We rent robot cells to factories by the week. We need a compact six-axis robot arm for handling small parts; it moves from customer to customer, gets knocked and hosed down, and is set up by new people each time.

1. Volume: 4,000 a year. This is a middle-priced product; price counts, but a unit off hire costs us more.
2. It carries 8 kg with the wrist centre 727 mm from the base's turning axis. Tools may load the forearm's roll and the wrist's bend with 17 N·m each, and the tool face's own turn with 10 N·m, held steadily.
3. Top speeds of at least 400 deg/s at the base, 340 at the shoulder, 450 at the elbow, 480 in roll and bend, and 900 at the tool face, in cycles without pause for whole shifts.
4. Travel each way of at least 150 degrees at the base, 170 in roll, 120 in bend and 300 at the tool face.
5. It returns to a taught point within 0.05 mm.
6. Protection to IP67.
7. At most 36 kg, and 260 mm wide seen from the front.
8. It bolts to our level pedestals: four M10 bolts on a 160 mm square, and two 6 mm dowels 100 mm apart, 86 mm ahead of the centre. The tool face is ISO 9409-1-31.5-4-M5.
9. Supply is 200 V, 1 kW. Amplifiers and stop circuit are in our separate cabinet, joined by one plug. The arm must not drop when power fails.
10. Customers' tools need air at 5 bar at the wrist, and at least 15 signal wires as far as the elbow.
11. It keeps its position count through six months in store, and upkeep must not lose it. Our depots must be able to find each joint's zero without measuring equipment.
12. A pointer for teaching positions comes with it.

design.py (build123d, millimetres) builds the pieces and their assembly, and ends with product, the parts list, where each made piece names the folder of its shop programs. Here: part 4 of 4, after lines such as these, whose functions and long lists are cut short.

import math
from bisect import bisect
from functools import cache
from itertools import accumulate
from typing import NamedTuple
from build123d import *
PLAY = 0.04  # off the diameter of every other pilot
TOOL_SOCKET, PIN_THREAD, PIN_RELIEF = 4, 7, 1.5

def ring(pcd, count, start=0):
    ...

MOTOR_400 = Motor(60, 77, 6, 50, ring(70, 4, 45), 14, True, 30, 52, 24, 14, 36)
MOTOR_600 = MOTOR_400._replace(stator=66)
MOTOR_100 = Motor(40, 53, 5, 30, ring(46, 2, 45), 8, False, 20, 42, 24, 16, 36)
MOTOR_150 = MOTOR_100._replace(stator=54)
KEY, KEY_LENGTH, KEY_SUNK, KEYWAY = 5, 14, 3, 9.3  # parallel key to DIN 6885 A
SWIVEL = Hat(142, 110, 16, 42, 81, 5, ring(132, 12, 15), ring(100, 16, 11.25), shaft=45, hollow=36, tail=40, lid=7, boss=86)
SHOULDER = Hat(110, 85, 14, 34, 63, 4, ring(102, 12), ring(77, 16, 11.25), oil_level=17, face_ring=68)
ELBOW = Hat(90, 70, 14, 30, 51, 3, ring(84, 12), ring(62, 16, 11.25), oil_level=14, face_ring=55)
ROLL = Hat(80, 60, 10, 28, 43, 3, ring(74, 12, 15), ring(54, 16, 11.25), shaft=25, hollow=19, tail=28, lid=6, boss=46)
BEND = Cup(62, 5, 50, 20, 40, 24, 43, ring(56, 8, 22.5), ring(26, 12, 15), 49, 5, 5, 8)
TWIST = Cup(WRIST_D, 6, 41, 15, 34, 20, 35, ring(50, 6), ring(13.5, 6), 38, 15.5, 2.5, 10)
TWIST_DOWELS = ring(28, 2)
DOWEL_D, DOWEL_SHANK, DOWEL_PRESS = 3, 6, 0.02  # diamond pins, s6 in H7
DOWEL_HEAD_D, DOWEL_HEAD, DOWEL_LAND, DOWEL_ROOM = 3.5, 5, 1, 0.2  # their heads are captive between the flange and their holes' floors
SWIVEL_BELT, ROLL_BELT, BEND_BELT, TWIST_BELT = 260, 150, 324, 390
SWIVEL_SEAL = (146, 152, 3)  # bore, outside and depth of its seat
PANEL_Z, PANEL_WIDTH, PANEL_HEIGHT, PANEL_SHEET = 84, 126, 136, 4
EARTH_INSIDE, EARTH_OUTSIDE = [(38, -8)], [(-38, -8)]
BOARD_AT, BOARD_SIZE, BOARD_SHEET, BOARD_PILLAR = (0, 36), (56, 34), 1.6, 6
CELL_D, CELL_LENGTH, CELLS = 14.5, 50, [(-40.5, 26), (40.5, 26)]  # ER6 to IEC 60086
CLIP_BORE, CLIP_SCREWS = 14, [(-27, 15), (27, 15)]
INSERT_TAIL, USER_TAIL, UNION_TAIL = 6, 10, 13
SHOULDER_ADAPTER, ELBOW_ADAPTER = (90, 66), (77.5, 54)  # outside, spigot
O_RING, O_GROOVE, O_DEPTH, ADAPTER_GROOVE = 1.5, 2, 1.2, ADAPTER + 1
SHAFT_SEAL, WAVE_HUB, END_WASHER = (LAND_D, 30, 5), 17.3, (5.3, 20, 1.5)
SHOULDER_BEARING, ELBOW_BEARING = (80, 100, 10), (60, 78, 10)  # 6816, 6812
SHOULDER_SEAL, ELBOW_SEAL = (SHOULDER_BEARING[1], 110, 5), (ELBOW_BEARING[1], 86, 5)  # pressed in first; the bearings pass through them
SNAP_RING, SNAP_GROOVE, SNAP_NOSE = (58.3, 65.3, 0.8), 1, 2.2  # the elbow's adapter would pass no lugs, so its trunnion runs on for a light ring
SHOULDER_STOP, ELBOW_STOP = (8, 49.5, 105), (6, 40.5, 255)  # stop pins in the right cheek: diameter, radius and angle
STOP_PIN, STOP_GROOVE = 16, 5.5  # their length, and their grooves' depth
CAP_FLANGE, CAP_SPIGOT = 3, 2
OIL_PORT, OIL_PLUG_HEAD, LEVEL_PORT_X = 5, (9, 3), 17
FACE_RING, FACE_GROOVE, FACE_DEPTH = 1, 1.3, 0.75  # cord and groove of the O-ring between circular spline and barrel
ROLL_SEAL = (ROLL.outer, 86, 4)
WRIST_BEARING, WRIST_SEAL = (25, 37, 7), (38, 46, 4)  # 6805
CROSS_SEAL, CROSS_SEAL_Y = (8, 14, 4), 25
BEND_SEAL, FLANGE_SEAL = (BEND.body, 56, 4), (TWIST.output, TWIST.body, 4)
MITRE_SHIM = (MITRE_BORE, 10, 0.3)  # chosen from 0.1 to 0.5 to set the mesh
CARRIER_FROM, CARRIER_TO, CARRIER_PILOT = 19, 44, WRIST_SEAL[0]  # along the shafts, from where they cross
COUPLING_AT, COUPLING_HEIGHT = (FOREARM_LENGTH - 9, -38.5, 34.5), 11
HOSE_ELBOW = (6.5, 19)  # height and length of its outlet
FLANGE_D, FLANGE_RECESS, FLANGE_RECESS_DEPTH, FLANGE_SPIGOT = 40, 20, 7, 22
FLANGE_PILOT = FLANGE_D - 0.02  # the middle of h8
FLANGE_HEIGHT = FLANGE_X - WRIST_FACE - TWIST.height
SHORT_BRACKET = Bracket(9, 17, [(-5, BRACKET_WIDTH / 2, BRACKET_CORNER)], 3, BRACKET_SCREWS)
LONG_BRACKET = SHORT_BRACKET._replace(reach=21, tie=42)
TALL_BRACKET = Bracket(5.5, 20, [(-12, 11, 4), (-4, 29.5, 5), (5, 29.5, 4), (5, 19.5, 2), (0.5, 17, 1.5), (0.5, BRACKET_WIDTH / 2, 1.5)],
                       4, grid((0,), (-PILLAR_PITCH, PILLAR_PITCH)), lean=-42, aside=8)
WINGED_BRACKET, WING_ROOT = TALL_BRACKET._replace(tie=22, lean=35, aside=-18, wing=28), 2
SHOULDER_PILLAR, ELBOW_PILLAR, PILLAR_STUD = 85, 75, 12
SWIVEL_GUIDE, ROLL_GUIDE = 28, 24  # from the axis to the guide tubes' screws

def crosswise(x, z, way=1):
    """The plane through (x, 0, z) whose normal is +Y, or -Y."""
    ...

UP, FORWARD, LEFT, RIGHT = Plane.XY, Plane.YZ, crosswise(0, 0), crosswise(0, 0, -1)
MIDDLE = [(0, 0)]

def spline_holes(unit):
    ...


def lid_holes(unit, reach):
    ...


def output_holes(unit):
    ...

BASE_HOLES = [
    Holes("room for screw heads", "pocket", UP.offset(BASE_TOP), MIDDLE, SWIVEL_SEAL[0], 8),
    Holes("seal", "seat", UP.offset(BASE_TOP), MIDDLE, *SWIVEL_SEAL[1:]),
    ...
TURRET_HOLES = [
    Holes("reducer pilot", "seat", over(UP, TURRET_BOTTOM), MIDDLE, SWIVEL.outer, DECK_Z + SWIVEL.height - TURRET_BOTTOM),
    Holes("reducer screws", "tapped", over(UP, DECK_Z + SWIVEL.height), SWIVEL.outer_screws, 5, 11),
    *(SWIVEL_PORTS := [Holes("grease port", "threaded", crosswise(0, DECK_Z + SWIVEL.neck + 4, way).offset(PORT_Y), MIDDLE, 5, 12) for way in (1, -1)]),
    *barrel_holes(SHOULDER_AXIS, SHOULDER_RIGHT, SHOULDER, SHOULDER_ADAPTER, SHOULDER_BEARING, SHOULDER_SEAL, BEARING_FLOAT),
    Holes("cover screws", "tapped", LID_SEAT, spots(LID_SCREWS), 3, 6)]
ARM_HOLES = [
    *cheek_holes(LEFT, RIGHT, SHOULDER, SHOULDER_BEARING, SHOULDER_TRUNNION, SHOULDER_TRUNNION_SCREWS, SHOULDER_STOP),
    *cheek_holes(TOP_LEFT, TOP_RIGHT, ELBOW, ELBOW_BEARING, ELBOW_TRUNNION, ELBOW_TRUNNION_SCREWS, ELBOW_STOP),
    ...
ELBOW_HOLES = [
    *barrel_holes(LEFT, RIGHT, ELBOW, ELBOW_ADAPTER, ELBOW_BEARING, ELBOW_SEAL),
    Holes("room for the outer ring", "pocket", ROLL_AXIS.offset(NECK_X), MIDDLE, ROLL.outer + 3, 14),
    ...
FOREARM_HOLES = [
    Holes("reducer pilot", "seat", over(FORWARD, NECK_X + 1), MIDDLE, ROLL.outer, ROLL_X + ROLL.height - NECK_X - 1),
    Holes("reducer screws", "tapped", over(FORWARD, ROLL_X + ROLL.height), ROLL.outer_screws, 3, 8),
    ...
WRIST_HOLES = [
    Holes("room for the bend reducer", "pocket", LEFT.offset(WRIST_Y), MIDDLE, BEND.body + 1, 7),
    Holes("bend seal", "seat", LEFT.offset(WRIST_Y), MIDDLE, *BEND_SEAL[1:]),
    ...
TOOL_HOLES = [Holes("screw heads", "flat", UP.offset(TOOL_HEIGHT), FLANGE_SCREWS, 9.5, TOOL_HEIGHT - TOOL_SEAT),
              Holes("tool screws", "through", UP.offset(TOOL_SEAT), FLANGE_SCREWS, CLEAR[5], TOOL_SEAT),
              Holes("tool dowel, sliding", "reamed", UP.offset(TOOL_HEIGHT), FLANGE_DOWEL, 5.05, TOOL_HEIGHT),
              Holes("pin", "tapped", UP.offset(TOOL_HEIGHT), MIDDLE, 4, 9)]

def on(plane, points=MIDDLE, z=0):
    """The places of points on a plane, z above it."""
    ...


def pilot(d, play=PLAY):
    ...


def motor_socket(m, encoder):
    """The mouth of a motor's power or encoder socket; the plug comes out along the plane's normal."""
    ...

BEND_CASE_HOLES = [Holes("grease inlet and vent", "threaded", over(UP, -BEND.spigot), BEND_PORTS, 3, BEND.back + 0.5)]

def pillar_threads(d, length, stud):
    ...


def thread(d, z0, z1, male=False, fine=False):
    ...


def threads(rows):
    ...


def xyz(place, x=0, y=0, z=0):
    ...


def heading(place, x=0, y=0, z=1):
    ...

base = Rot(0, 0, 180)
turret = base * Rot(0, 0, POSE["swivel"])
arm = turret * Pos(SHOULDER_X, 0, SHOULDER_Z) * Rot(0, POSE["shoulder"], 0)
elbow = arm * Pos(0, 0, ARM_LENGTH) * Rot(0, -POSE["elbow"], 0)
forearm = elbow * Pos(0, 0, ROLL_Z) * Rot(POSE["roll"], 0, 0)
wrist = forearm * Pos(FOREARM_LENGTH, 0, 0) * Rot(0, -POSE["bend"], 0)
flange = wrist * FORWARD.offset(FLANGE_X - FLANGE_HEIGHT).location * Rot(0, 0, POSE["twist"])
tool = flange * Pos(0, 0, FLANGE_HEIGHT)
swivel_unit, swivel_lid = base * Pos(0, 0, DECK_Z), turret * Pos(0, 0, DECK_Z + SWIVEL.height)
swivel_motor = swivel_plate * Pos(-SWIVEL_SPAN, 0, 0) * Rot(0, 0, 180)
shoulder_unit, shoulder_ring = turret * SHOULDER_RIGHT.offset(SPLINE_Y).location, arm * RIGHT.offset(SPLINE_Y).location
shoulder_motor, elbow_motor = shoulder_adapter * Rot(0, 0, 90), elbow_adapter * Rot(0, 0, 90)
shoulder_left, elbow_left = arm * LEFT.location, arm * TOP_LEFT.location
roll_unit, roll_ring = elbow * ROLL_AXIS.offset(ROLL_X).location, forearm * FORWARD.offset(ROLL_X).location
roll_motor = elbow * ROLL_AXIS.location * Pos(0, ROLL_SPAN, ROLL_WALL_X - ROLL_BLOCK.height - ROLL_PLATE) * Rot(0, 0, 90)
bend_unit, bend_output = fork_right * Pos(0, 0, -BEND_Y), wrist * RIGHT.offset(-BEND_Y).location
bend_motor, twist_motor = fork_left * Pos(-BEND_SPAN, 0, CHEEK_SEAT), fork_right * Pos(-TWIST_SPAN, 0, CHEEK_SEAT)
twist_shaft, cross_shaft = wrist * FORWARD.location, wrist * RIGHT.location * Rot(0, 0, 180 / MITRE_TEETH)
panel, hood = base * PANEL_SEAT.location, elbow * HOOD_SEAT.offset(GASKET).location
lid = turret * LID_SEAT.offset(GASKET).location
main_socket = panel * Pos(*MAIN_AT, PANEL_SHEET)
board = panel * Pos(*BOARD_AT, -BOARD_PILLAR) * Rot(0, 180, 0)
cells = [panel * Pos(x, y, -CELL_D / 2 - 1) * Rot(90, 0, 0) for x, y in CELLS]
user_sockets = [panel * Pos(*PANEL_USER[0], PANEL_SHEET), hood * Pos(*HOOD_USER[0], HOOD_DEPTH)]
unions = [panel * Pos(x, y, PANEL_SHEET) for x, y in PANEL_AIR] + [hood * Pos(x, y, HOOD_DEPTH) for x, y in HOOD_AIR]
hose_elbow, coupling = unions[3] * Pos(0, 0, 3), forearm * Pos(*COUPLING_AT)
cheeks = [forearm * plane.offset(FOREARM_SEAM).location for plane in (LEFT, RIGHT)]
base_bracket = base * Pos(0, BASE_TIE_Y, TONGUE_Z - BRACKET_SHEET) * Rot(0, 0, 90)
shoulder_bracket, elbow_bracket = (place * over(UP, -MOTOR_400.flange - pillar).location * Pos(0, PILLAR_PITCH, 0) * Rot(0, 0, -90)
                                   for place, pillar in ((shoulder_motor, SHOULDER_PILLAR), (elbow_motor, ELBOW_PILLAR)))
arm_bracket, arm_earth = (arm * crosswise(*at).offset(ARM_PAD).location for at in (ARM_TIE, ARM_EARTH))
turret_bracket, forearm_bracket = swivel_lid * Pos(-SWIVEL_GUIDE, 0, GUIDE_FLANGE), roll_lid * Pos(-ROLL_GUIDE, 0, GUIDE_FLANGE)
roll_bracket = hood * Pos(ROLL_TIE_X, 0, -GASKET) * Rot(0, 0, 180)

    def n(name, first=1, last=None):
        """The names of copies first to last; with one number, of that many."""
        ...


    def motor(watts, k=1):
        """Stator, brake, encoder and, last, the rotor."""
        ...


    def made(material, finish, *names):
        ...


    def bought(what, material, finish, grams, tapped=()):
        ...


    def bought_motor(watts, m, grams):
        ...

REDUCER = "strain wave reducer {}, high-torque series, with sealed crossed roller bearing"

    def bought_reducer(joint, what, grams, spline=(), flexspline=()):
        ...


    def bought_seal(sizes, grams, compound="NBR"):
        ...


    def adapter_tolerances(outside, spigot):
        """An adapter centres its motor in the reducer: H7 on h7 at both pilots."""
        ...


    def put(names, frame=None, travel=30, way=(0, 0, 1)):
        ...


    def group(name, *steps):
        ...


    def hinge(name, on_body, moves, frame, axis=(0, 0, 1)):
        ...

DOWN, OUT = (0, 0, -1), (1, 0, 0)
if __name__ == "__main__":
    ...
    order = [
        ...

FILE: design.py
        put("Panel gasket-1", panel), put("@panel", panel, 40), put(n("Panel screw", 6), panel),
        put("Bottom gasket-1", base, way=DOWN), put("Bottom plate-1", base, way=DOWN), put(n("Bottom screw", 8), base, way=DOWN),
        *[{"put": [name], "path": [[10 * v for v in heading(lid)], [120, 0, -35]]} for name in ("Turret gasket-1", "Turret cover-1")],
        put(n("Turret cover screw", 4), lid, 20),
        put("Arm earth screw-1", arm_earth), put("Arm gasket-1", shoulder_left), put("Left arm cover-1", shoulder_left), put(n("Arm cover screw", 6), shoulder_left),
        put("Arm gasket-2", shoulder_ring), put("Right arm cover-1", shoulder_ring), put(n("Arm cover screw", 7, 12), shoulder_ring),
        *[put(names, place) for k, place in enumerate(cheeks, 1)
          for names in (f"Forearm gasket-{k}", f"Forearm cover-{k}", n("Forearm cover screw", 5 * k - 4, 5 * k))],
        group("elbow cover", put("Elbow cover-1"), put(["User socket-2", *n("Air union", 3, 4)], hood), put(["Hose elbow-1", "Air plug-1"], hood)),
        put("Elbow gasket-1", hood, 40), put("@elbow cover", hood, 45), put(n("Elbow cover screw", 4), hood, 40),
        put("Air coupling-1", coupling), put("Tool disc-1", tool), put(n("Tool screw", 4), tool), put("Tool pin-1", tool)]

    # Supply rails, all from the controller's cabinet through the main socket, where the stop circuit cuts phases and brakes:
    #   phases U, V, W, 200 V, from each axis's amplifier: 3.8 A (shoulder), 2.5 A (swivel, elbow), 1.5 A (roll), 0.9 A (bend, twist)
    #   brakes, 24 V, 0.3 A, from each axis's brake output; encoders, 5 V, 0.15 A, with a twisted data pair to each amplifier
    #   encoder back-up, 3.6 V, 0.2 mA, from two packs through the battery board
    # The harness "Arm" reaches the first four motors, and carries 17 user wires and two air tubes to the elbow.
    # Its loop under the swivel motor lets the connector plate come out with every plug in, for a change of batteries
    # Each motor's frame earths the link that carries it; the lower arm, which has no motor, has an earth wire of its own.
    # The harness "Wrist" plugs in at the elbow. Each encoder has one screened cable for supply, battery and data, and the user wires three;
    # each screen has a pin in every plug. All single wires are fine-stranded. Through swivel and roll they lie loose and greased, so that
    # each twists by itself; a braid guards them in the lower arm.
    AXES = {"S": (swivel_motor, MOTOR_400, motor(400, 1), 20, 2.5), "L": (shoulder_motor, MOTOR_600, motor(600), 20, 3.8),
            "U": (elbow_motor, MOTOR_400, motor(400, 2), 22, 2.5), "R": (roll_motor, MOTOR_150, motor(150), 24, 1.5),
            "B": (bend_motor, MOTOR_100, motor(100, 1), 24, 0.9), "T": (twist_motor, MOTOR_100, motor(100, 2), 24, 0.9)}
    USER_PINS, USER_SHELL = ring(7, 11) + ring(3.4, 5) + MIDDLE, ring(11, 3)

    def end(copy, by, frame, z=0, way=(0, 0, 1), **more):
        return {"on": copy, "by": by, "at": xyz(frame, 0, 0, z), "out": heading(frame, *way), **more}

    def tie(copy, frame, sizes, beside, along):
        """A bundle that is tied to a bracket's leg, its middle that far from the leg's outer face."""
        return {"tie": copy, "at": xyz(frame, sizes.reach + beside, sizes.aside, sizes.tie), "along": heading(frame * Rot(-sizes.lean, 0, 0), *along)}

    def breakout(frame, at, along):
        return {"at": xyz(frame, *at), "along": heading(frame, *along)}

    def screened(start, stop, cores, lay=""):
        return {"kind": f"6xAWG28 {lay}screened robot cable", "d": 2.7, "from": start, "to": stop, "cores": cores}

    def encoder_cable(axis, rail, start, stop):
        """start and stop are each a plug and the first of seven pins."""
        cores = ((f"{axis}_5V", "red", 0.15), (f"{axis}_0V", "black", 0.15), (f"BAT_{rail}", "orange", 0.001), (f"0BAT_{rail}", "brown", 0.001),
                 (f"{axis}_PS+", "violet", 0.02), (f"{axis}_PS-", "white", 0.02), (f"{axis}_SCREEN", "screen", 0))
        return screened(start[0], stop[0], [[net, str(start[1] + k), str(stop[1] + k), *more] for k, (net, *more) in enumerate(cores)], "twisted pair ")

    ends = {"main": end("Main socket-1", "heavy-duty 79", main_socket, -INSERT_TAIL, DOWN, drawn="Main insert-1", amps=10),
            "earth": end("Earth screw-1", "ring M4", panel * Pos(*EARTH_INSIDE[0], 0), way=(-1, -0.3, 0), row=heading(board), after="Earth screw-1"),
            "bond": end("Earth screw-1", "ring M4", panel * Pos(*EARTH_INSIDE[0], 0), way=(0, -1, 0), row=heading(board), after="Earth screw-1"),
            "arm earth": end("Arm earth screw-1", "ring M4", arm_earth, way=(0, -1, 0), row=heading(arm_earth), after="Arm earth screw-1"),
            "backup A": {"board": "Battery board-1", "ref": "J5", "keyed": "numbered sleeves"},
            "backup B": {"board": "Battery board-1", "ref": "J6", "keyed": "numbered sleeves"}}
    wires = [["PE", "main.79", "earth.1", "AWG18 green-yellow"], ["PE", "bond.1", "arm earth.1", "AWG20 PTFE flex green-yellow"]]
    wrist_ends, wrist_wires, cables, wrist_cables = {}, [], [], []
    for k, (axis, (frame, sizes, parts, gauge, amps)) in enumerate(AXES.items()):
        for name, copy, plug, encoder in (("power", parts[1], "Micro-Fit 2x3", False), ("encoder", parts[2], "JST GH 7", True)):
            mouth = frame * motor_socket(sizes, encoder).location
            (wrist_ends if axis in "BT" else ends)[f"{axis} {name}"] = end(copy, plug, mouth, row=heading(mouth, *OUT), keyed="axis letter and lead length")
        rail = "AB"[k // 3]
        power = [(f"{axis}_{net}", f"main.{6 * k + pin}", f"AWG{size} PTFE flex {colour}", load) for pin, (net, size, colour, load) in enumerate(
            (("U", gauge, "red", amps), ("V", gauge, "white", amps), ("W", gauge, "blue", amps), ("FG", gauge, "green-yellow", 0),
             ("BK+", 26, "black", 0.3), ("BK-", 26, "grey", 0.3)), 1)]
        for pin, (net, source, *wire) in enumerate(power, 1):
            if axis in "BT":
                link = f"power link.{6 * (axis == 'T') + pin}"
                wires.append([net, source, link, *wire])
                wrist_wires.append([net, link, f"{axis} power.{pin}", *wire])
            else:
                wires.append([net, source, f"{axis} power.{pin}", *wire])
        source, link, target = ("main", 37 + 7 * k), ("encoder link", 1 + 7 * (axis == "T")), (f"{axis} encoder", 1)
        cables.append(encoder_cable(axis, rail, source, link if axis in "BT" else target))
        if axis in "BT":
            wrist_cables.append(encoder_cable(axis, rail, link, target))
        # The battery's wires are crimped with the encoder's cores, in signal contacts for 0.08 to 0.25 mm2.
        wires += [[net, f"backup {rail}.{2 * (k % 3) + pin}", f"main.{source[1] + 1 + pin}", f"AWG28 PTFE {colour}", 0.001]
                  for pin, (net, colour) in enumerate(((f"BAT_{rail}", "orange"), (f"0BAT_{rail}", "brown")), 1)]
    for name, plug, at in (("power link", "Micro-Fit 2x6", (-84, 0, -10)), ("encoder link", "DF11 2x7", (-86, -1, -22))):
        link = {"by": plug, "at": xyz(elbow, *at), "row": heading(elbow, *OUT), "body": "elbow"}
        ends[name] = {**link, "out": heading(elbow, 0, 1, 0), "mates": f"Wrist.{name}"}
        wrist_ends[name] = {**link, "out": heading(elbow, 0, -1, 0), "mates": f"Arm.{name}", "after": "@panel", "fitted_in_place": True}

    user_nets = [f"USER{pin}" for pin in range(1, len(USER_PINS) + 1)] + ["USER_SCREEN"] * len(USER_SHELL)
    for k in range(len(USER_SHELL)):
        cores = [*zip(range(6 * k, len(USER_PINS)), ("white", "brown", "green", "yellow", "grey", "pink"), [0.5] * 6), (len(USER_PINS) + k, "screen", 0)]
        cables.append(screened("user in", "user out", [[user_nets[pin], str(pin + 1), str(pin + 1), *more] for pin, *more in cores]))

    # Each user socket has a lead with a plug, so that connector plate and elbow cover come right off.
    user_wires = [[net, f"socket.{pin}", f"plug.{pin}", "AWG28 PTFE yellow", 0.5] for pin, net in enumerate(user_nets, 1)]
    user_leads = []
    for k, name, body, frame, at, way, length, after in ((1, "user in", "base", base, (-98, 38, 76), (0, 0, 1), 60, "@panel"),
                                                         (2, "user out", "elbow", elbow, (-82, -7, -33), (0, -1, 0), 125, "Elbow gasket-1")):
        socket, link = user_sockets[k - 1], {"by": "DF11 2x10", "at": xyz(frame, *at), "row": heading(frame, *OUT), "body": body, "keyed": "pin count"}
        pins = {str(pin): xyz(socket, x, y, -USER_TAIL) for pin, (x, y) in enumerate(USER_PINS + USER_SHELL, 1)}
        ends[name] = {**link, "out": heading(frame, *-Vector(way)), "mates": f"User lead {k}.plug"}
        user_leads.append({"name": f"User lead {k}", "after": after, "runs": [["socket", length, "plug"]], "wires": user_wires,
                           "ends": {"socket": end(f"User socket-{k}", "lead", socket, -USER_TAIL, DOWN, pins=pins),
                                    "plug": {**link, "out": heading(frame, *way), "mates": f"Arm.{name}"}}})
    for k, (name, frame) in enumerate(zip(("air in 1", "air in 2", "air out 1", "air out 2"), unions), 1):
        ends[name] = end(f"Air union-{k}", "fitting", frame, -UNION_TAIL, DOWN)

    harnesses = [
        {"name": "Arm", "after": "Panel gasket-1", "ends": ends, "wires": wires,
         "cables": cables + [{"kind": "PU hose 4x2.5", "d": 4, "from": f"air in {k}", "to": f"air out {k}"} for k in (1, 2)],
         "holds": {"base fan": breakout(base, (-68, 38, 34), (1, 0, -0.2)),
                   "base tie": tie("Long bracket-3", base_bracket, LONG_BRACKET, -8.8, (0, -1, 0)),
                   "turret tie": tie("Long bracket-1", turret_bracket, LONG_BRACKET, 7.3, (0, 0, 1)),
                   "shoulder tie": tie("Winged bracket-1", shoulder_bracket, WINGED_BRACKET, 7.2, (0, 0, 1)),
                   "arm tie": tie("Short bracket-2", arm_bracket, SHORT_BRACKET, -8.7, (0, -1, 0)),
                   "elbow tie": tie("Tall bracket-1", elbow_bracket, TALL_BRACKET, 7.2, DOWN),
                   "elbow fan": breakout(elbow, (-52, 27, -15), (-1, -0.15, 0))},
         "runs": [{"via": ["main", 80, "base fan"], "cover": "sleeve"},
                  ["base fan", 145, xyz(base, -42, 18, 27), xyz(base, -42, -25, 28), "base tie"],
                  ["base tie", 380, xyz(base, 52, -20, 48), xyz(base, 48, 30, 55), xyz(base, 12, 32, 80), xyz(base, 0, 2, 125), xyz(base, 0, 0, 200), "turret tie"],
                  ["turret tie", 98, xyz(turret, 7, 7, 289), xyz(turret, 22, 24, 294), xyz(turret, 36, 44, 298), "shoulder tie"],
                  {"via": ["shoulder tie", 222, xyz(arm, 2, 102, 20), xyz(arm, -20, 104, 90), "arm tie",
                           225, xyz(arm, -40, 102, 270), xyz(arm, -14, 88, 329), "elbow tie"], "cover": "grey braid"},
                  ["elbow tie", 136, xyz(elbow, 5, 34, 33), xyz(elbow, -14, 28, 41), xyz(elbow, -31, 27, 22), xyz(elbow, -34, 31, 0), "elbow fan"],
                  ["main", 50, "earth"], ["bond", 135, xyz(base, -108, -15, 62), xyz(base, -98, 28, 48), "base fan"], ["arm tie", 80, "arm earth"],
                  ["base fan", 148, xyz(base, -54, 15, 38), xyz(base, -56, -35, 40), xyz(base, -55, -62, 55), "S power"],
                  ["main", 148, xyz(base, -100, -6, 40), xyz(base, -86, -22, 30), xyz(base, -98, -40, 34), xyz(base, -108, -30, 50), "S encoder"],
                  ["main", 115, xyz(base, -98, -8, 90), "backup A"], ["main", 115, xyz(base, -98, 8, 90), "backup B"], ["user in", 55, "base fan"],
                  ["air in 1", 125, xyz(base, -98, 10, 84), xyz(base, -108, 10, 55), "base fan"],
                  ["air in 2", 125, xyz(base, -98, -12, 80), xyz(base, -100, 25, 50), "base fan"],
                  ["turret tie", 100, xyz(turret, -20, 15, 320), "L power"], ["turret tie", 90, xyz(turret, -2, 32, 300), "L encoder"],
                  ["elbow fan", 46, "U power"], ["elbow fan", 110, xyz(elbow, -68, 30, 10), xyz(elbow, -42, 36, 32), "U encoder"],
                  ["elbow fan", 122, xyz(elbow, -65, -15, 15), "R power"], ["elbow fan", 112, xyz(elbow, -72, -10, 18), "R encoder"],
                  ["elbow fan", 45, "power link"], ["elbow fan", 48, "encoder link"],
                  ["elbow fan", 51, "user out"], ["elbow fan", 105, "air out 1"], ["elbow fan", 118, "air out 2"]]},
        {"name": "Wrist", "after": "Guide bracket screw-4", "ends": {name: {"after": "@roll unit", **plug} for name, plug in wrist_ends.items()},
         "wires": wrist_wires, "cables": wrist_cables,
         "holds": {"roll tie": {**tie("Short bracket-1", roll_bracket, SHORT_BRACKET, 3.8, (0, -1, 0)), "after": "Bracket screw-2"},
                   "forearm tie": tie("Long bracket-2", forearm_bracket, LONG_BRACKET, 3.8, (0, 0, 1))},
         "runs": [["power link", 28, "roll tie"], ["encoder link", 40, "roll tie"],
                  ["roll tie", 262, xyz(elbow, -68, -18, 30), xyz(elbow, -30, 0, 40), xyz(elbow, 60, 0, 40), "forearm tie"],
                  ["forearm tie", 100, xyz(forearm, 165, -12, -29), "B power"], ["forearm tie", 110, xyz(forearm, 165, -22, -27), "B encoder"],
                  ["forearm tie", 50, "T power"], ["forearm tie", 70, "T encoder"]]},
        *[{"name": f"Battery lead {rail}", "after": "Battery board-1",
           "ends": {"pack": end(f"Battery pack-{k}", "lead", cell, CELL_LENGTH / 2, row=heading(cell, *OUT)),
                    "plug": {"board": "Battery board-1", "ref": f"J{socket}", "keyed": "either pack fits either rail"}},
           "runs": [["pack", 55, "plug"]],
           "wires": [[f"PACK{socket}", "pack.1", "plug.1", "AWG26 red", 0.001], [f"0BAT_{rail}", "pack.2", "plug.2", "AWG26 black", 0.001]]}
          for k, rail, socket, cell in ((2, "A", 1, cells[1]), (1, "B", 4, cells[0]))],
        *user_leads,
        {"name": "Tool hose",
         "ends": {"elbow": end("Hose elbow-1", "fitting", hose_elbow * crosswise(0, HOSE_ELBOW[0]).location, HOSE_ELBOW[1]),
                  "fork": end("Air coupling-1", "fitting", coupling, COUPLING_HEIGHT)},
         "runs": [{"via": ["elbow", 538, xyz(elbow, -60, -20, 122), xyz(elbow, 30, -25, 162), xyz(elbow, 150, -30, 183), xyz(elbow, 260, -35, 158),
                           xyz(elbow, 312, -36, 120), "fork"], "cover": "ties"}],
         "cables": [{"kind": "PU hose 6x4 black", "d": 6, "from": "elbow", "to": "fork"}]}]

    BLUE = "#1f4cc4 paint"
    MAIN = "modular heavy-duty connector size 10 B with flange seal: 36 contacts 400 V 10 A, 42 signal contacts and earth"
    CAP_SCREWS = {
        "M3x6": ["Clip screw", "Gear screw", "Bracket screw", "Board screw"], "M3x8": ["Guide screw", "Tongue screw", "Twist end screw"],
        "M3x10": ["Shoulder trunnion screw", "Elbow trunnion screw", "Bend output screw", "Flange screw", "Guide bracket screw", "Forearm cover screw",
                  "Turret cover screw", "Wrist carrier screw"],
        "M3x12": ["Bend case screw", "Carrier screw"], "M3x16": ["Elbow spline screw", "Roll spline screw"], "M3x20": ["Nose screw"],
        "M3x25": ["Elbow ring screw", "Roll ring screw"], "M3x30": ["Roll block screw"], "M4x5": ["Earth screw"], "M4x6": ["Arm earth screw"],
        "M4x8": ["Pillar screw"], "M4x10": ["Wrist motor screw", "Socket screw", "Wrist plate screw", "Panel screw"],
        "M4x12": ["Swivel motor screw", "Arm motor screw", "Roll motor screw", "Arm cover screw", "Elbow cover screw"],
        "M4x16": ["Shoulder spline screw", "Roll plate screw"], "M4x30": ["Shoulder ring screw"],
        "M5x10": ["Shaft end screw"], "M5x16": ["Tool screw", "Swivel plate screw"], "M5x20": ["Swivel spline screw"],
        "M5x35": ["Swivel ring screw"], "M5x45": ["Swivel block screw"], "M10x45": ["Stop bolt"]}
    SET_SCREWS = {"M3x3": ["Bend grease plug"], "M3x4": ["Motor set screw", "Pulley set screw"], "M4x4": ["Roll grease plug"],
                  "M4x6": ["Swivel set screw"], "M4x10": ["Bend set screw"],
                  "M5x5": ["Swivel grease plug", "Twist grease plug", "Air plug"]}
    TAPPED = {"Base": BASE_HOLES, "Turret": TURRET_HOLES, "Lower arm": ARM_HOLES, "Elbow housing": ELBOW_HOLES, "Forearm": FOREARM_HOLES,
              "Wrist housing": WRIST_HOLES, "Tool disc": TOOL_HOLES}

    # The A356 castings are solution-treated and aged to T6 before they are milled. Cap screws are of class 12.9, plain dowels m6.
    # Motors, reducers and the narrow lip seals are made to order, with standard flanges and seats.
    # The reducers of shoulder and elbow turn faster than their sizes may in grease, and run in an oil bath
    # The oil reaches their teeth through the wave generator's open ball bearing. This, its Oldham hub and the units' own seals aren't drawn
    OIL_UNIT = "hat type for oil bath, input {} rpm at most in oil, with Oldham hub, FKM output lip seal and O-ring under the flexspline's flange"
    BEND_UNIT = "size 17, 50:1, cup type with input shaft in two ball bearings"
    pieces = {
        **made("aluminium A356", BLUE, "Base", "Turret", "Lower arm", "Elbow housing", "Forearm", "Wrist housing"),
        **made("aluminium A380", BLUE, "Left arm cover", "Right arm cover", "Forearm cover", "Elbow cover", "Turret cover"),
        **made("aluminium 6061-T6", BLUE, "Wrist nose"),
        **made("aluminium 6061-T6", "aluminium", "Shoulder adapter", "Elbow adapter", "Shoulder cap", "Elbow cap", "Wrist carrier", "Tool disc",
               "Swivel pulley", "Swivel motor pulley", "Wrist motor pulley", "Roll pulley", "Roll motor pulley", "Bend pulley", "Twist pulley",
               "Swivel motor block", "Roll motor block"),
        **made("aluminium 5052-H32", "aluminium", "Swivel motor plate", "Roll motor plate"),
        **made("steel C45", "blackened steel", "Shoulder trunnion", "Elbow trunnion", "Cheek carrier", "Cross shaft", "Twist shaft", "Tool pin"),
        **made("stainless steel 303", "stainless steel", "Tool flange"),
        **made("mild steel S235", "zinc steel", "Connector plate", "Wrist motor plate"),
        **made("steel DC01", "zinc steel", "Bottom plate", "Short bracket", "Tall bracket", "Winged bracket", "Long bracket"),
        **made("acetal (POM)", "white plastic", "Swivel guide tube", "Roll guide tube"),
        **made("foam", "black rubber", "Panel gasket", "Bottom gasket", "Arm gasket", "Forearm gasket", "Elbow gasket", "Turret gasket"),
        **made("FR4", "green plastic", "Battery board"),
        **bought_motor(400, MOTOR_400, (850, 280, 400, 70)), **bought_motor(600, MOTOR_600, (1130, 360, 400, 70)),
        **bought_motor(150, MOTOR_150, (380, 115, 170, 50)), **bought_motor(100, MOTOR_100, (290, 90, 170, 50)),
        **bought_reducer("Swivel", "size 32, 50:1, hat type with hollow shaft in sealed bearings", (1260, 980, 700, 700), spline_holes(SWIVEL), lid_holes(SWIVEL, SWIVEL_GUIDE)),
        **bought_reducer("Shoulder", "size 25, 100:1, " + OIL_UNIT.format(7500), (540, 150, 240, 450), spline_holes(SHOULDER)),
        **bought_reducer("Elbow", "size 20, 80:1, " + OIL_UNIT.format(10000), (340, 100, 160, 220), spline_holes(ELBOW)),
        **bought_reducer("Roll", "size 17, 50:1, hat type with hollow shaft in sealed bearings", (250, 270, 130, 130), spline_holes(ROLL), lid_holes(ROLL, ROLL_GUIDE)),
        **bought_reducer("Bend", BEND_UNIT, (210, 100, 85), BEND_CASE_HOLES, output_holes(BEND)),
        **{f"Bend input bearing {part}": bought(REDUCER.format(BEND_UNIT), "steel", "steel", 2) for part in ("inner", "outer")},
        **bought_reducer("Twist", "size 14, 50:1, cup type, input 8500 rpm at most", (135, 85, 60), (), output_holes(TWIST)),
        **{f"{name} bearing {part}": {"bought": what} for name, what in (("Wrist", "BEARING 6805"), ("Shaft", "BEARING 688")) for part in ("inner", "outer")},
        "Shoulder bearing inner": bought("ball bearing 6816", "steel", "steel", 50), "Shoulder bearing outer": bought("ball bearing 6816", "steel", "steel", 100),
        "Elbow bearing inner": bought("ball bearing 6812", "steel", "steel", 35), "Elbow bearing outer": bought("ball bearing 6812", "steel", "steel", 70),
        "Elbow snap ring": {**bought("light retaining ring without lugs for a 60 mm shaft, {} x {} x {}".format(*SNAP_RING),
                                     "spring steel", "blackened steel", 4), "flexible": True},

        "Shoulder seal": bought_seal(SHOULDER_SEAL, 15), "Elbow seal": bought_seal(ELBOW_SEAL, 10), "Wrist seal": bought_seal(WRIST_SEAL, 3),
        "Roll seal": bought_seal(ROLL_SEAL, 7), "Bend seal": bought_seal(BEND_SEAL, 4), "Flange seal": bought_seal(FLANGE_SEAL, 3),
        "Motor shaft seal": bought_seal(SHAFT_SEAL, 4, "FKM"), "Cross shaft seal": bought_seal(CROSS_SEAL, 1, "FKM"),
        "Swivel seal": bought("axial lip seal {} x {} x {} NBR".format(*SWIVEL_SEAL), "rubber NBR", "black rubber", 10),
        "Mitre gear": bought("Zerol spiral mitre gear, module 1, 20 teeth, case-hardened and ground, from a matched pair", "steel", "steel", 17),
        "Gear shim": bought("shim ring {} x {} x {}".format(*MITRE_SHIM), "steel", "steel", 0.1),
        "Bearing spring": {**bought("wave spring washer for bearing 688, 50 N at 0.6 mm", "spring steel", "steel", 0.2), "flexible": True},
        "Shaft key": bought(f"parallel key DIN 6885 A {KEY} x {KEY} x {KEY_LENGTH}", "steel", "steel", 2.5),
        **{f"{joint} belt": bought(f"timing belt HTD {length}-{size}", "rubber CR", "black rubber", grams) for joint, length, size, grams in
           (("Swivel", SWIVEL_BELT, "5M-9", 9), ("Roll", ROLL_BELT, "3M-6", 2), ("Bend", BEND_BELT, "3M-6", 5), ("Twist", TWIST_BELT, "3M-6", 6))},
        **{name: {"bought": f"ISO4762 {size}"} for size, names in CAP_SCREWS.items() for name in names},
        **{name: {"bought": f"ISO4026 {size}"} for size, names in SET_SCREWS.items() for name in names},
        "Bottom screw": {"bought": "ISO7380 M4x8"}, "Gear washer": {"bought": "ISO7089 M3"},
        "Tool dowel": {"bought": "ISO2338 5x12"},
        "Drive dowel": bought(f"diamond locating pin, hardened and ground, shank {DOWEL_D} s6 x {DOWEL_SHANK}, head {DOWEL_HEAD_D - PLAY:g} x {DOWEL_HEAD}",
                              "steel", "steel", 0.6),
        **{f"{joint} stop pin": bought(f"dowel pin ISO 8734 A {stop[0]} x {STOP_PIN}, m6, through-hardened and ground", "steel", "steel", grams)
           for joint, stop, grams in (("Shoulder", SHOULDER_STOP, 6.2), ("Elbow", ELBOW_STOP, 3.5))},
        **{f"{name} O-ring": {"bought": f"ORING {bore:g}x{O_RING}"} for name, bore in
           (("Shoulder", SHOULDER.inner + 6), ("Elbow", ELBOW.inner + 6),
            ("Shoulder adapter", SHOULDER_ADAPTER[1] - 2 * O_RING), ("Elbow adapter", ELBOW_ADAPTER[1] - 2 * O_RING),
            ("Shoulder trunnion", SHOULDER_BEARING[1] - 2 * O_RING), ("Elbow trunnion", ELBOW_BEARING[1] - 2 * O_RING), ("Carrier", CARRIER_PILOT - 2 * O_RING))},
        **{f"{joint} spline O-ring": {"bought": f"ORING {unit.face_ring}x{FACE_RING}"} for joint, unit in (("Shoulder", SHOULDER), ("Elbow", ELBOW))},
        **{f"{joint} oil plug": bought(f"screw plug M{OIL_PORT} with collar, hexagon socket and captive FKM sealing ring", "steel", "zinc steel", 2,
                                       [thread(OIL_PORT, 0, -CAP_FLANGE - CAP_SPIGOT, male=True)]) for joint in ("Shoulder", "Elbow")},
        "Shaft end washer": bought("wide washer 5.3 x 20 x 1.5", "steel", "zinc steel", 3),
        **{f"{joint} pillar": bought(f"hexagon spacer M4 x {length}, male and female", "steel", "zinc steel", grams, pillar_threads(4, length, PILLAR_STUD))
           for joint, length, grams in (("Shoulder", SHOULDER_PILLAR, 28), ("Elbow", ELBOW_PILLAR, 25))},
        "Board pillar": bought("hexagon spacer M3 x 6, male and female", "brass", "brass", 1, pillar_threads(3, BOARD_PILLAR, PANEL_SHEET)),
        "Stop sleeve": bought("spacer sleeve 10.2 x 16 x 21", "steel", "zinc steel", 20),
        "Eye bolt": bought("eye bolt M6", "steel", "zinc steel", 17, [thread(6, 0, -9, male=True)]),
        "Main socket": bought(MAIN, "aluminium", "grey paint", 80),
        "Main insert": bought(MAIN, "PC", "light grey plastic", 70),
        "User socket": bought("M12 flange socket, 17 poles, screened", "brass", "nickel", 14, [thread(14, 0, -USER_TAIL, male=True, fine=True)]),
        "Air union": bought("bulkhead air union, M5 to 4 mm tube", "brass", "nickel", 8, [thread(10, 0, -5, male=True, fine=True), thread(5, 3, -3)]),
        "Hose elbow": bought("push-in swivel elbow, M5 to 6 mm hose", "brass", "white plastic", 8, [thread(5, 0, -4, male=True)]),
        "Air coupling": bought("push-in air coupling with stop valve, 6 mm hose, M4 stud", "brass", "black plastic", 5, [thread(4, 0, -4, male=True)]),
        "Battery pack": bought("primary lithium battery ER6 3.6 V with fuse and lead", "steel", "purple plastic", 18),
        "Battery clip": {**bought(f"nylon P-clip {CLIP_BORE} mm", "PA6", "black plastic", 1), "flexible": True}}
    for name, holes in TAPPED.items():
        pieces[name]["threads"] = threads(holes)
    pieces["Tool pin"]["threads"] = [thread(4, -PIN_RELIEF, -PIN_THREAD, male=True)]
    for name in ("Twist circular spline", "Arm cover screw", "Forearm cover screw", "Elbow cover screw", "Turret cover screw",
                 "Swivel grease plug", "Roll grease plug"):
        pieces[name]["finish"] = BLUE
    for name in ("Shoulder", "Shoulder spline", "Shoulder adapter", "Elbow", "Elbow spline", "Elbow adapter"):
        pieces[f"{name} O-ring"]["material"] = "rubber NBR"

    product = {
        "name": "Six-axis industrial robot arm, 8 kg",
        "yearly": 4000,
        "pieces": pieces,
        "bodies": {
            "base": ["Base-1"],
            "swivel input": ["Swivel wave generator-1", "Swivel pulley-1", *n("Swivel set screw", 2)],
            "swivel rotor": ["Rotor 400 W-1", "Swivel motor pulley-1", "Shaft key-3", "Shaft end washer-3", "Shaft end screw-3"],
            "turret": ["Turret-1", "Swivel flexspline-1", "Swivel output bearing-1", *n("Swivel ring screw", 12), *n("Swivel grease plug", 2),
                       "Swivel guide tube-1", "Guide screw-1", "Long bracket-1", *n("Guide bracket screw", 2), "Shoulder circular spline-1",
                       "Shoulder spline O-ring-1", "Shoulder adapter-1", "Shoulder adapter O-ring-1", "Motor shaft seal-1",
                       *n("Shoulder spline screw", 16), *motor(600)[:3],
                       *n("Arm motor screw", 2), *n("Shoulder pillar", 2), "Winged bracket-1", *n("Pillar screw", 2), "Shoulder bearing outer-1",
                       "Shoulder seal-1", "Turret gasket-1", "Turret cover-1", *n("Turret cover screw", 4)],
            "shoulder rotor": ["Rotor 600 W-1", "Shoulder wave generator-1", "Shaft key-1", "Shaft end washer-1", "Shaft end screw-1"],
            "lower arm": ["Lower arm-1", "Left arm cover-1", "Right arm cover-1", *n("Arm gasket", 2), *n("Arm cover screw", 12),
                          "Short bracket-2", *n("Bracket screw", 3, 4), "Arm earth screw-1", "Elbow snap ring-1",
                          *[name for joint in ("Shoulder", "Elbow") for part, count in
                            (("flexspline", 1), ("output bearing", 1), ("O-ring", 1), ("cap", 1), ("ring screw", 12), ("oil plug", 2),
                             ("trunnion", 1), ("trunnion O-ring", 1), ("trunnion screw", 6), ("bearing inner", 1), ("stop pin", 1))
                            for name in n(f"{joint} {part}", count)]],
            "elbow": ["Elbow housing-1", "Elbow circular spline-1", "Elbow spline O-ring-1", "Elbow adapter-1", "Elbow adapter O-ring-1", "Motor shaft seal-2",
                      *n("Elbow spline screw", 16), *motor(400, 2)[:3], *n("Arm motor screw", 3, 4), *n("Elbow pillar", 2), "Tall bracket-1",
                      *n("Pillar screw", 3, 4), "Short bracket-1", *n("Bracket screw", 2), "Elbow bearing outer-1", "Elbow seal-1", "Roll seal-1",
                      "Roll circular spline-1", *n("Roll spline screw", 12), *n("Roll motor block", 2), *n("Roll block screw", 4),
                      "Roll motor plate-1", *n("Roll plate screw", 2), *motor(150)[:3], *n("Roll motor screw", 2), "Roll belt-1",
                      "Elbow gasket-1", "Elbow cover-1", *n("Elbow cover screw", 4),
                      "Eye bolt-1", "User socket-2", *n("Air union", 3, 4), "Hose elbow-1", "Air plug-1"],
            "elbow rotor": ["Rotor 400 W-2", "Elbow wave generator-1", "Shaft key-2", "Shaft end washer-2", "Shaft end screw-2"],
            "roll input": ["Roll wave generator-1", "Roll pulley-1", *n("Pulley set screw", 2)],
            "roll rotor": ["Rotor 150 W-1", "Roll motor pulley-1", *n("Motor set screw", 2)],
            "forearm": ["Forearm-1", "Roll flexspline-1", "Roll output bearing-1", *n("Roll ring screw", 12), *n("Roll grease plug", 2), "Roll guide tube-1",
                        "Guide screw-2", "Long bracket-2", *n("Guide bracket screw", 3, 4), *motor(100, 1)[:3], *motor(100, 2)[:3],
                        *n("Wrist motor screw", 4), *n("Wrist motor plate", 2), *n("Wrist plate screw", 4), "Bend belt-1", "Twist belt-1",
                        "Bend circular spline-1", "Bend input bearing outer-1", *n("Bend case screw", 8), *n("Bend grease plug", 2),
                        "Cheek carrier-1", "Carrier O-ring-1", "Cross shaft seal-1", "Bearing spring-2", *n("Carrier screw", 4),
                        "Wrist bearing inner-1", *n("Shaft bearing outer", 3, 4), *n("Forearm gasket", 2), *n("Forearm cover", 2),
                        *n("Forearm cover screw", 10), "Air coupling-1"],
            "bend input": ["Bend wave generator-1", *n("Bend input bearing inner", 2), "Bend pulley-1", *n("Bend set screw", 2)],
            "bend rotor": ["Rotor 100 W-1", "Wrist motor pulley-1", *n("Motor set screw", 3, 4)],
            "wrist": ["Wrist housing-1", "Bend flexspline-1", "Bend input bearing outer-2", *n("Bend output screw", 12), "Bend seal-1",
                      "Wrist bearing outer-1", "Wrist seal-1", "Wrist carrier-1", *n("Wrist carrier screw", 4), "Bearing spring-1",
                      *n("Shaft bearing outer", 2), "Twist circular spline-1", "Wrist nose-1", *n("Nose screw", 6), "Flange seal-1", *n("Twist grease plug", 2)],
            "twist input": ["Twist wave generator-1", "Twist end screw-1", "Twist shaft-1", "Mitre gear-1", "Gear shim-1", "Gear washer-1", "Gear screw-1",
                            *n("Shaft bearing inner", 2)],
            "cross shaft": ["Cross shaft-1", "Mitre gear-2", "Gear shim-2", "Gear washer-2", "Gear screw-2", *n("Shaft bearing inner", 3, 4),
                            "Twist pulley-1", *n("Pulley set screw", 3, 4)],
            "twist rotor": ["Rotor 100 W-2", "Wrist motor pulley-2", *n("Motor set screw", 5, 6)],
            "flange": ["Tool flange-1", "Twist flexspline-1", *n("Flange screw", 6), *n("Drive dowel", 2),
                       "Tool dowel-1", "Tool disc-1", *n("Tool screw", 4), "Tool pin-1"]},
        # All screws and set screws go in with thread-locker, plugs and fittings with sealant, the reducers' faces with liquid gasket,
        # and the mitre gears and the reducers that have no oil bath are filled with grease; only what nothing else holds is listed
        "joins": [
            *[[f"{joint} bearing inner-1", shaft, "press"] for joint, shaft in
              (("Shoulder", "Shoulder trunnion-1"), ("Elbow", "Elbow trunnion-1"), ("Wrist", "Cheek carrier-1"))],
            *[[f"{name} seal-1", f"{housing}-1", "press"] for name, housing in
              (("Swivel", "Base"), ("Shoulder", "Turret"), ("Elbow", "Elbow housing"), ("Roll", "Elbow housing"),
               ("Bend", "Wrist housing"), ("Wrist", "Wrist housing"), ("Cross shaft", "Cheek carrier"))],
            *[[f"Shaft bearing inner-{k}", "Twist shaft-1" if k < 3 else "Cross shaft-1", "press"] for k in (1, 2, 3, 4)],
            *[[f"Shaft key-{k}", rotor, "press"] for k, rotor in enumerate(("Rotor 600 W-1", "Rotor 400 W-2", "Rotor 400 W-1"), 1)],
            ["Elbow snap ring-1", "Elbow trunnion-1", "snap"],
            ["Shoulder stop pin-1", "Lower arm-1", "press"], ["Elbow stop pin-1", "Lower arm-1", "press"],
            ["Motor shaft seal-1", "Shoulder adapter-1", "press"], ["Motor shaft seal-2", "Elbow adapter-1", "press"],
            ["Flange seal-1", "Wrist nose-1", "press"], ["Tool dowel-1", "Tool flange-1", "press"],
            *[[dowel, "Tool flange-1", "press"] for dowel in n("Drive dowel", 2)],
            *[[wheel, shaft, "glue"] for wheel, shaft in  # retaining compound fills the slip fit, besides the two set screws
              (("Swivel pulley-1", "Swivel wave generator-1"), ("Roll pulley-1", "Roll wave generator-1"), ("Bend pulley-1", "Bend wave generator-1"),
               ("Twist pulley-1", "Cross shaft-1"), ("Roll motor pulley-1", "Rotor 150 W-1"),
               ("Wrist motor pulley-1", "Rotor 100 W-1"), ("Wrist motor pulley-2", "Rotor 100 W-2"))],
            *[[plug, "Bend circular spline-1", "glue"] for plug in n("Bend grease plug", 2)],  # thread sealant
            ["Battery pack-1", "Battery clip-1", "clamp"], ["Battery pack-2", "Battery clip-2", "clamp"]],
        # The ranges are the controller's. Just past them the turret's lug meets the stop sleeve, and the lower arm's pins the ends of
        # their grooves. These stops hold the arm with its brakes released or in hand mode; after a crash at speed they are renewed.
        "joints": [
            hinge("swivel", "base", "turret", swivel_unit * Pos(0, 0, SWIVEL.neck)),
            hinge("shoulder", "turret", "lower arm", arm, (0, 1, 0)),
            hinge("elbow", "lower arm", "elbow", elbow, (0, -1, 0)),
            hinge("roll", "elbow", "forearm", roll_unit * Pos(0, 0, ROLL.neck)),
            hinge("bend", "forearm", "wrist", wrist, (0, -1, 0)),
            hinge("twist", "wrist", "flange", flange),
            hinge("swivel input", "base", "swivel input", swivel_unit), hinge("swivel rotor", "base", "swivel rotor", swivel_motor),
            hinge("shoulder rotor", "turret", "shoulder rotor", shoulder_motor, DOWN), hinge("elbow rotor", "elbow", "elbow rotor", elbow_motor),
            hinge("roll input", "elbow", "roll input", roll_unit), hinge("roll rotor", "elbow", "roll rotor", roll_motor),
            hinge("bend input", "forearm", "bend input", bend_unit), hinge("bend rotor", "forearm", "bend rotor", bend_motor, DOWN),
            hinge("twist input", "wrist", "twist input", twist_shaft * Pos(0, 0, CARRIER_TO)),
            # The cross shaft runs in the forearm's carrier, on the bend axis; its angle is counted from the wrist, whose gear it drives
            hinge("cross shaft", "wrist", "cross shaft", cross_shaft * Pos(0, 0, CARRIER_FROM)), hinge("twist rotor", "forearm", "twist rotor", twist_motor)],
        "couples": [
            *[{"follows": follower, "drive": joint.lower(), "ratio": ratio, "between": [f"{joint} wave generator-1", f"{joint} flexspline-1"], "unit": True}
              for joint, follower, ratio in (("Swivel", "swivel input", -50), ("Shoulder", "shoulder rotor", -100), ("Elbow", "elbow rotor", 80),
                                             ("Roll", "roll input", -50), ("Bend", "bend input", -50), ("Twist", "twist input", -50))],
            {"follows": "swivel rotor", "drive": "swivel input", "between": ["Swivel motor pulley-1", "Swivel pulley-1"], "belt": "Swivel belt-1"},
            {"follows": "roll rotor", "drive": "roll input", "between": ["Roll motor pulley-1", "Roll pulley-1"], "belt": "Roll belt-1"},
            {"follows": "bend rotor", "drive": "bend input", "between": ["Wrist motor pulley-1", "Bend pulley-1"], "belt": "Bend belt-1"},
            # Bending the wrist also rolls one mitre gear on the other, and the twist motor makes up for it, by 0.84 turns a turn
            {"follows": "cross shaft", "drive": "twist input", "ratio": -1, "between": ["Mitre gear-2", "Mitre gear-1"]},
            {"follows": "twist rotor", "drive": "cross shaft", "between": ["Wrist motor pulley-2", "Twist pulley-1"], "belt": "Twist belt-1"}],
        # Rated: the motor's 1.91, 1.27, 0.48 or 0.32 N m times the whole ratio, at 80% (roll: less 0.27 N m for its sealed hollow shaft), but no more
        # than the reducer's permitted average of 140, 140, 61, 34, 34 and 9 N m. Peak: the lesser of the motor's and the reducer's.
        # The twist's reducer is the largest that the wrist has room for; it bears the flange's allowed 10 N m for part of a cycle only.
        "drives": [
            {"joint": "swivel", "by": ["Stator 400 W-1", "Rotor 400 W-1"], "rated": 76, "peak": 265, "speed": 455, "brake": True},
            {"joint": "shoulder", "by": ["Stator 600 W-1", "Rotor 600 W-1"], "rated": 140, "peak": 204, "speed": 385, "brake": True},
            {"joint": "elbow", "by": ["Stator 400 W-2", "Rotor 400 W-2"], "rated": 61, "peak": 96, "speed": 520, "brake": True},
            {"joint": "roll", "by": ["Stator 150 W-1", "Rotor 150 W-1"], "rated": 18.4, "peak": 44, "speed": 550, "brake": True},
            {"joint": "bend", "by": ["Stator 100 W-1", "Rotor 100 W-1"], "rated": 19, "peak": 44, "speed": 550, "brake": True},
            {"joint": "twist", "by": ["Stator 100 W-2", "Rotor 100 W-2"], "rated": 9, "peak": 23, "speed": 1000, "brake": True, "with": "bend"}],
        # With the lower arm upright, oil is fed in at each cap's inlet until it shows at the vent.
        "fills": [{"in": f"{joint} flexspline-1", "of": "mineral gear oil ISO VG 68", "litres": litres} for joint, litres in (("Shoulder", 0.015), ("Elbow", 0.008))],
        "tools": [{"on": "Tool flange-1", "at": xyz(tool), "payload_kg": 8}],
        # The diamond pins take up their distance, but not an offset across the line through them and the spigot.
        "tolerances": {"Tool flange": {"general": "ISO 2768-mK", "datums": [[0, -15, 0], [pilot(FLANGE_SPIGOT), 0, -1]],
                                       "features": [*[{"at": xyz(place), "d": DOWEL_D, "size": "H7", "position": 0.03}
                                                      for place in on(UP, TWIST_DOWELS, DOWEL_SHANK / 2)],
                                                    {"at": [FLANGE_PILOT / 2, 0, FLANGE_HEIGHT / 2], "size": [-0.019, 0.02]}]},
                       "Shoulder adapter": adapter_tolerances(*SHOULDER_ADAPTER), "Elbow adapter": adapter_tolerances(*ELBOW_ADAPTER)},
        "harnesses": harnesses,
        "order": order,
        "show": [
            {"move": {"swivel": 50, "shoulder": 80, "elbow": 44, "bend": 36, "twist": 90}, "seconds": 1.3},
            {"move": {"swivel": 0, "shoulder": 45, "elbow": 45, "bend": 0, "twist": 0}, "seconds": 0.9},
            {"move": {"swivel": -60, "shoulder": 80, "elbow": 44, "bend": 36, "twist": -180}, "seconds": 1.1},
            {"move": {"swivel": 30, "shoulder": 40, "elbow": 70, "roll": 100, "bend": 130, "twist": 200}, "seconds": 1.5},
            {"move": {"swivel": 0, "shoulder": 0, "elbow": 0, "roll": 0, "bend": 0, "twist": 0}, "seconds": 1.3}],
        "stands": False, "mounted": ["Base-1"],
        "spec": {"grams": 32000, "volts": 200, "watts": 1000, "ip": 67, "mates": [["Tool flange-1", "PCD 31.5"], ["Base-1", "holes 160"]],
                 "loads": [{"on": "Tool flange-1", "newtons": 80},
                           *[{"joint": joint, "newton_metres": moment} for joint, moment in (("roll", 17), ("bend", 17), ("twist", 10))]],
                 "flows": [{"of": "air", "bar": 5, "in": xyz(unions[1], z=1), "out": xyz(coupling, 0, -7, 5), "bore": 2}]},
    }
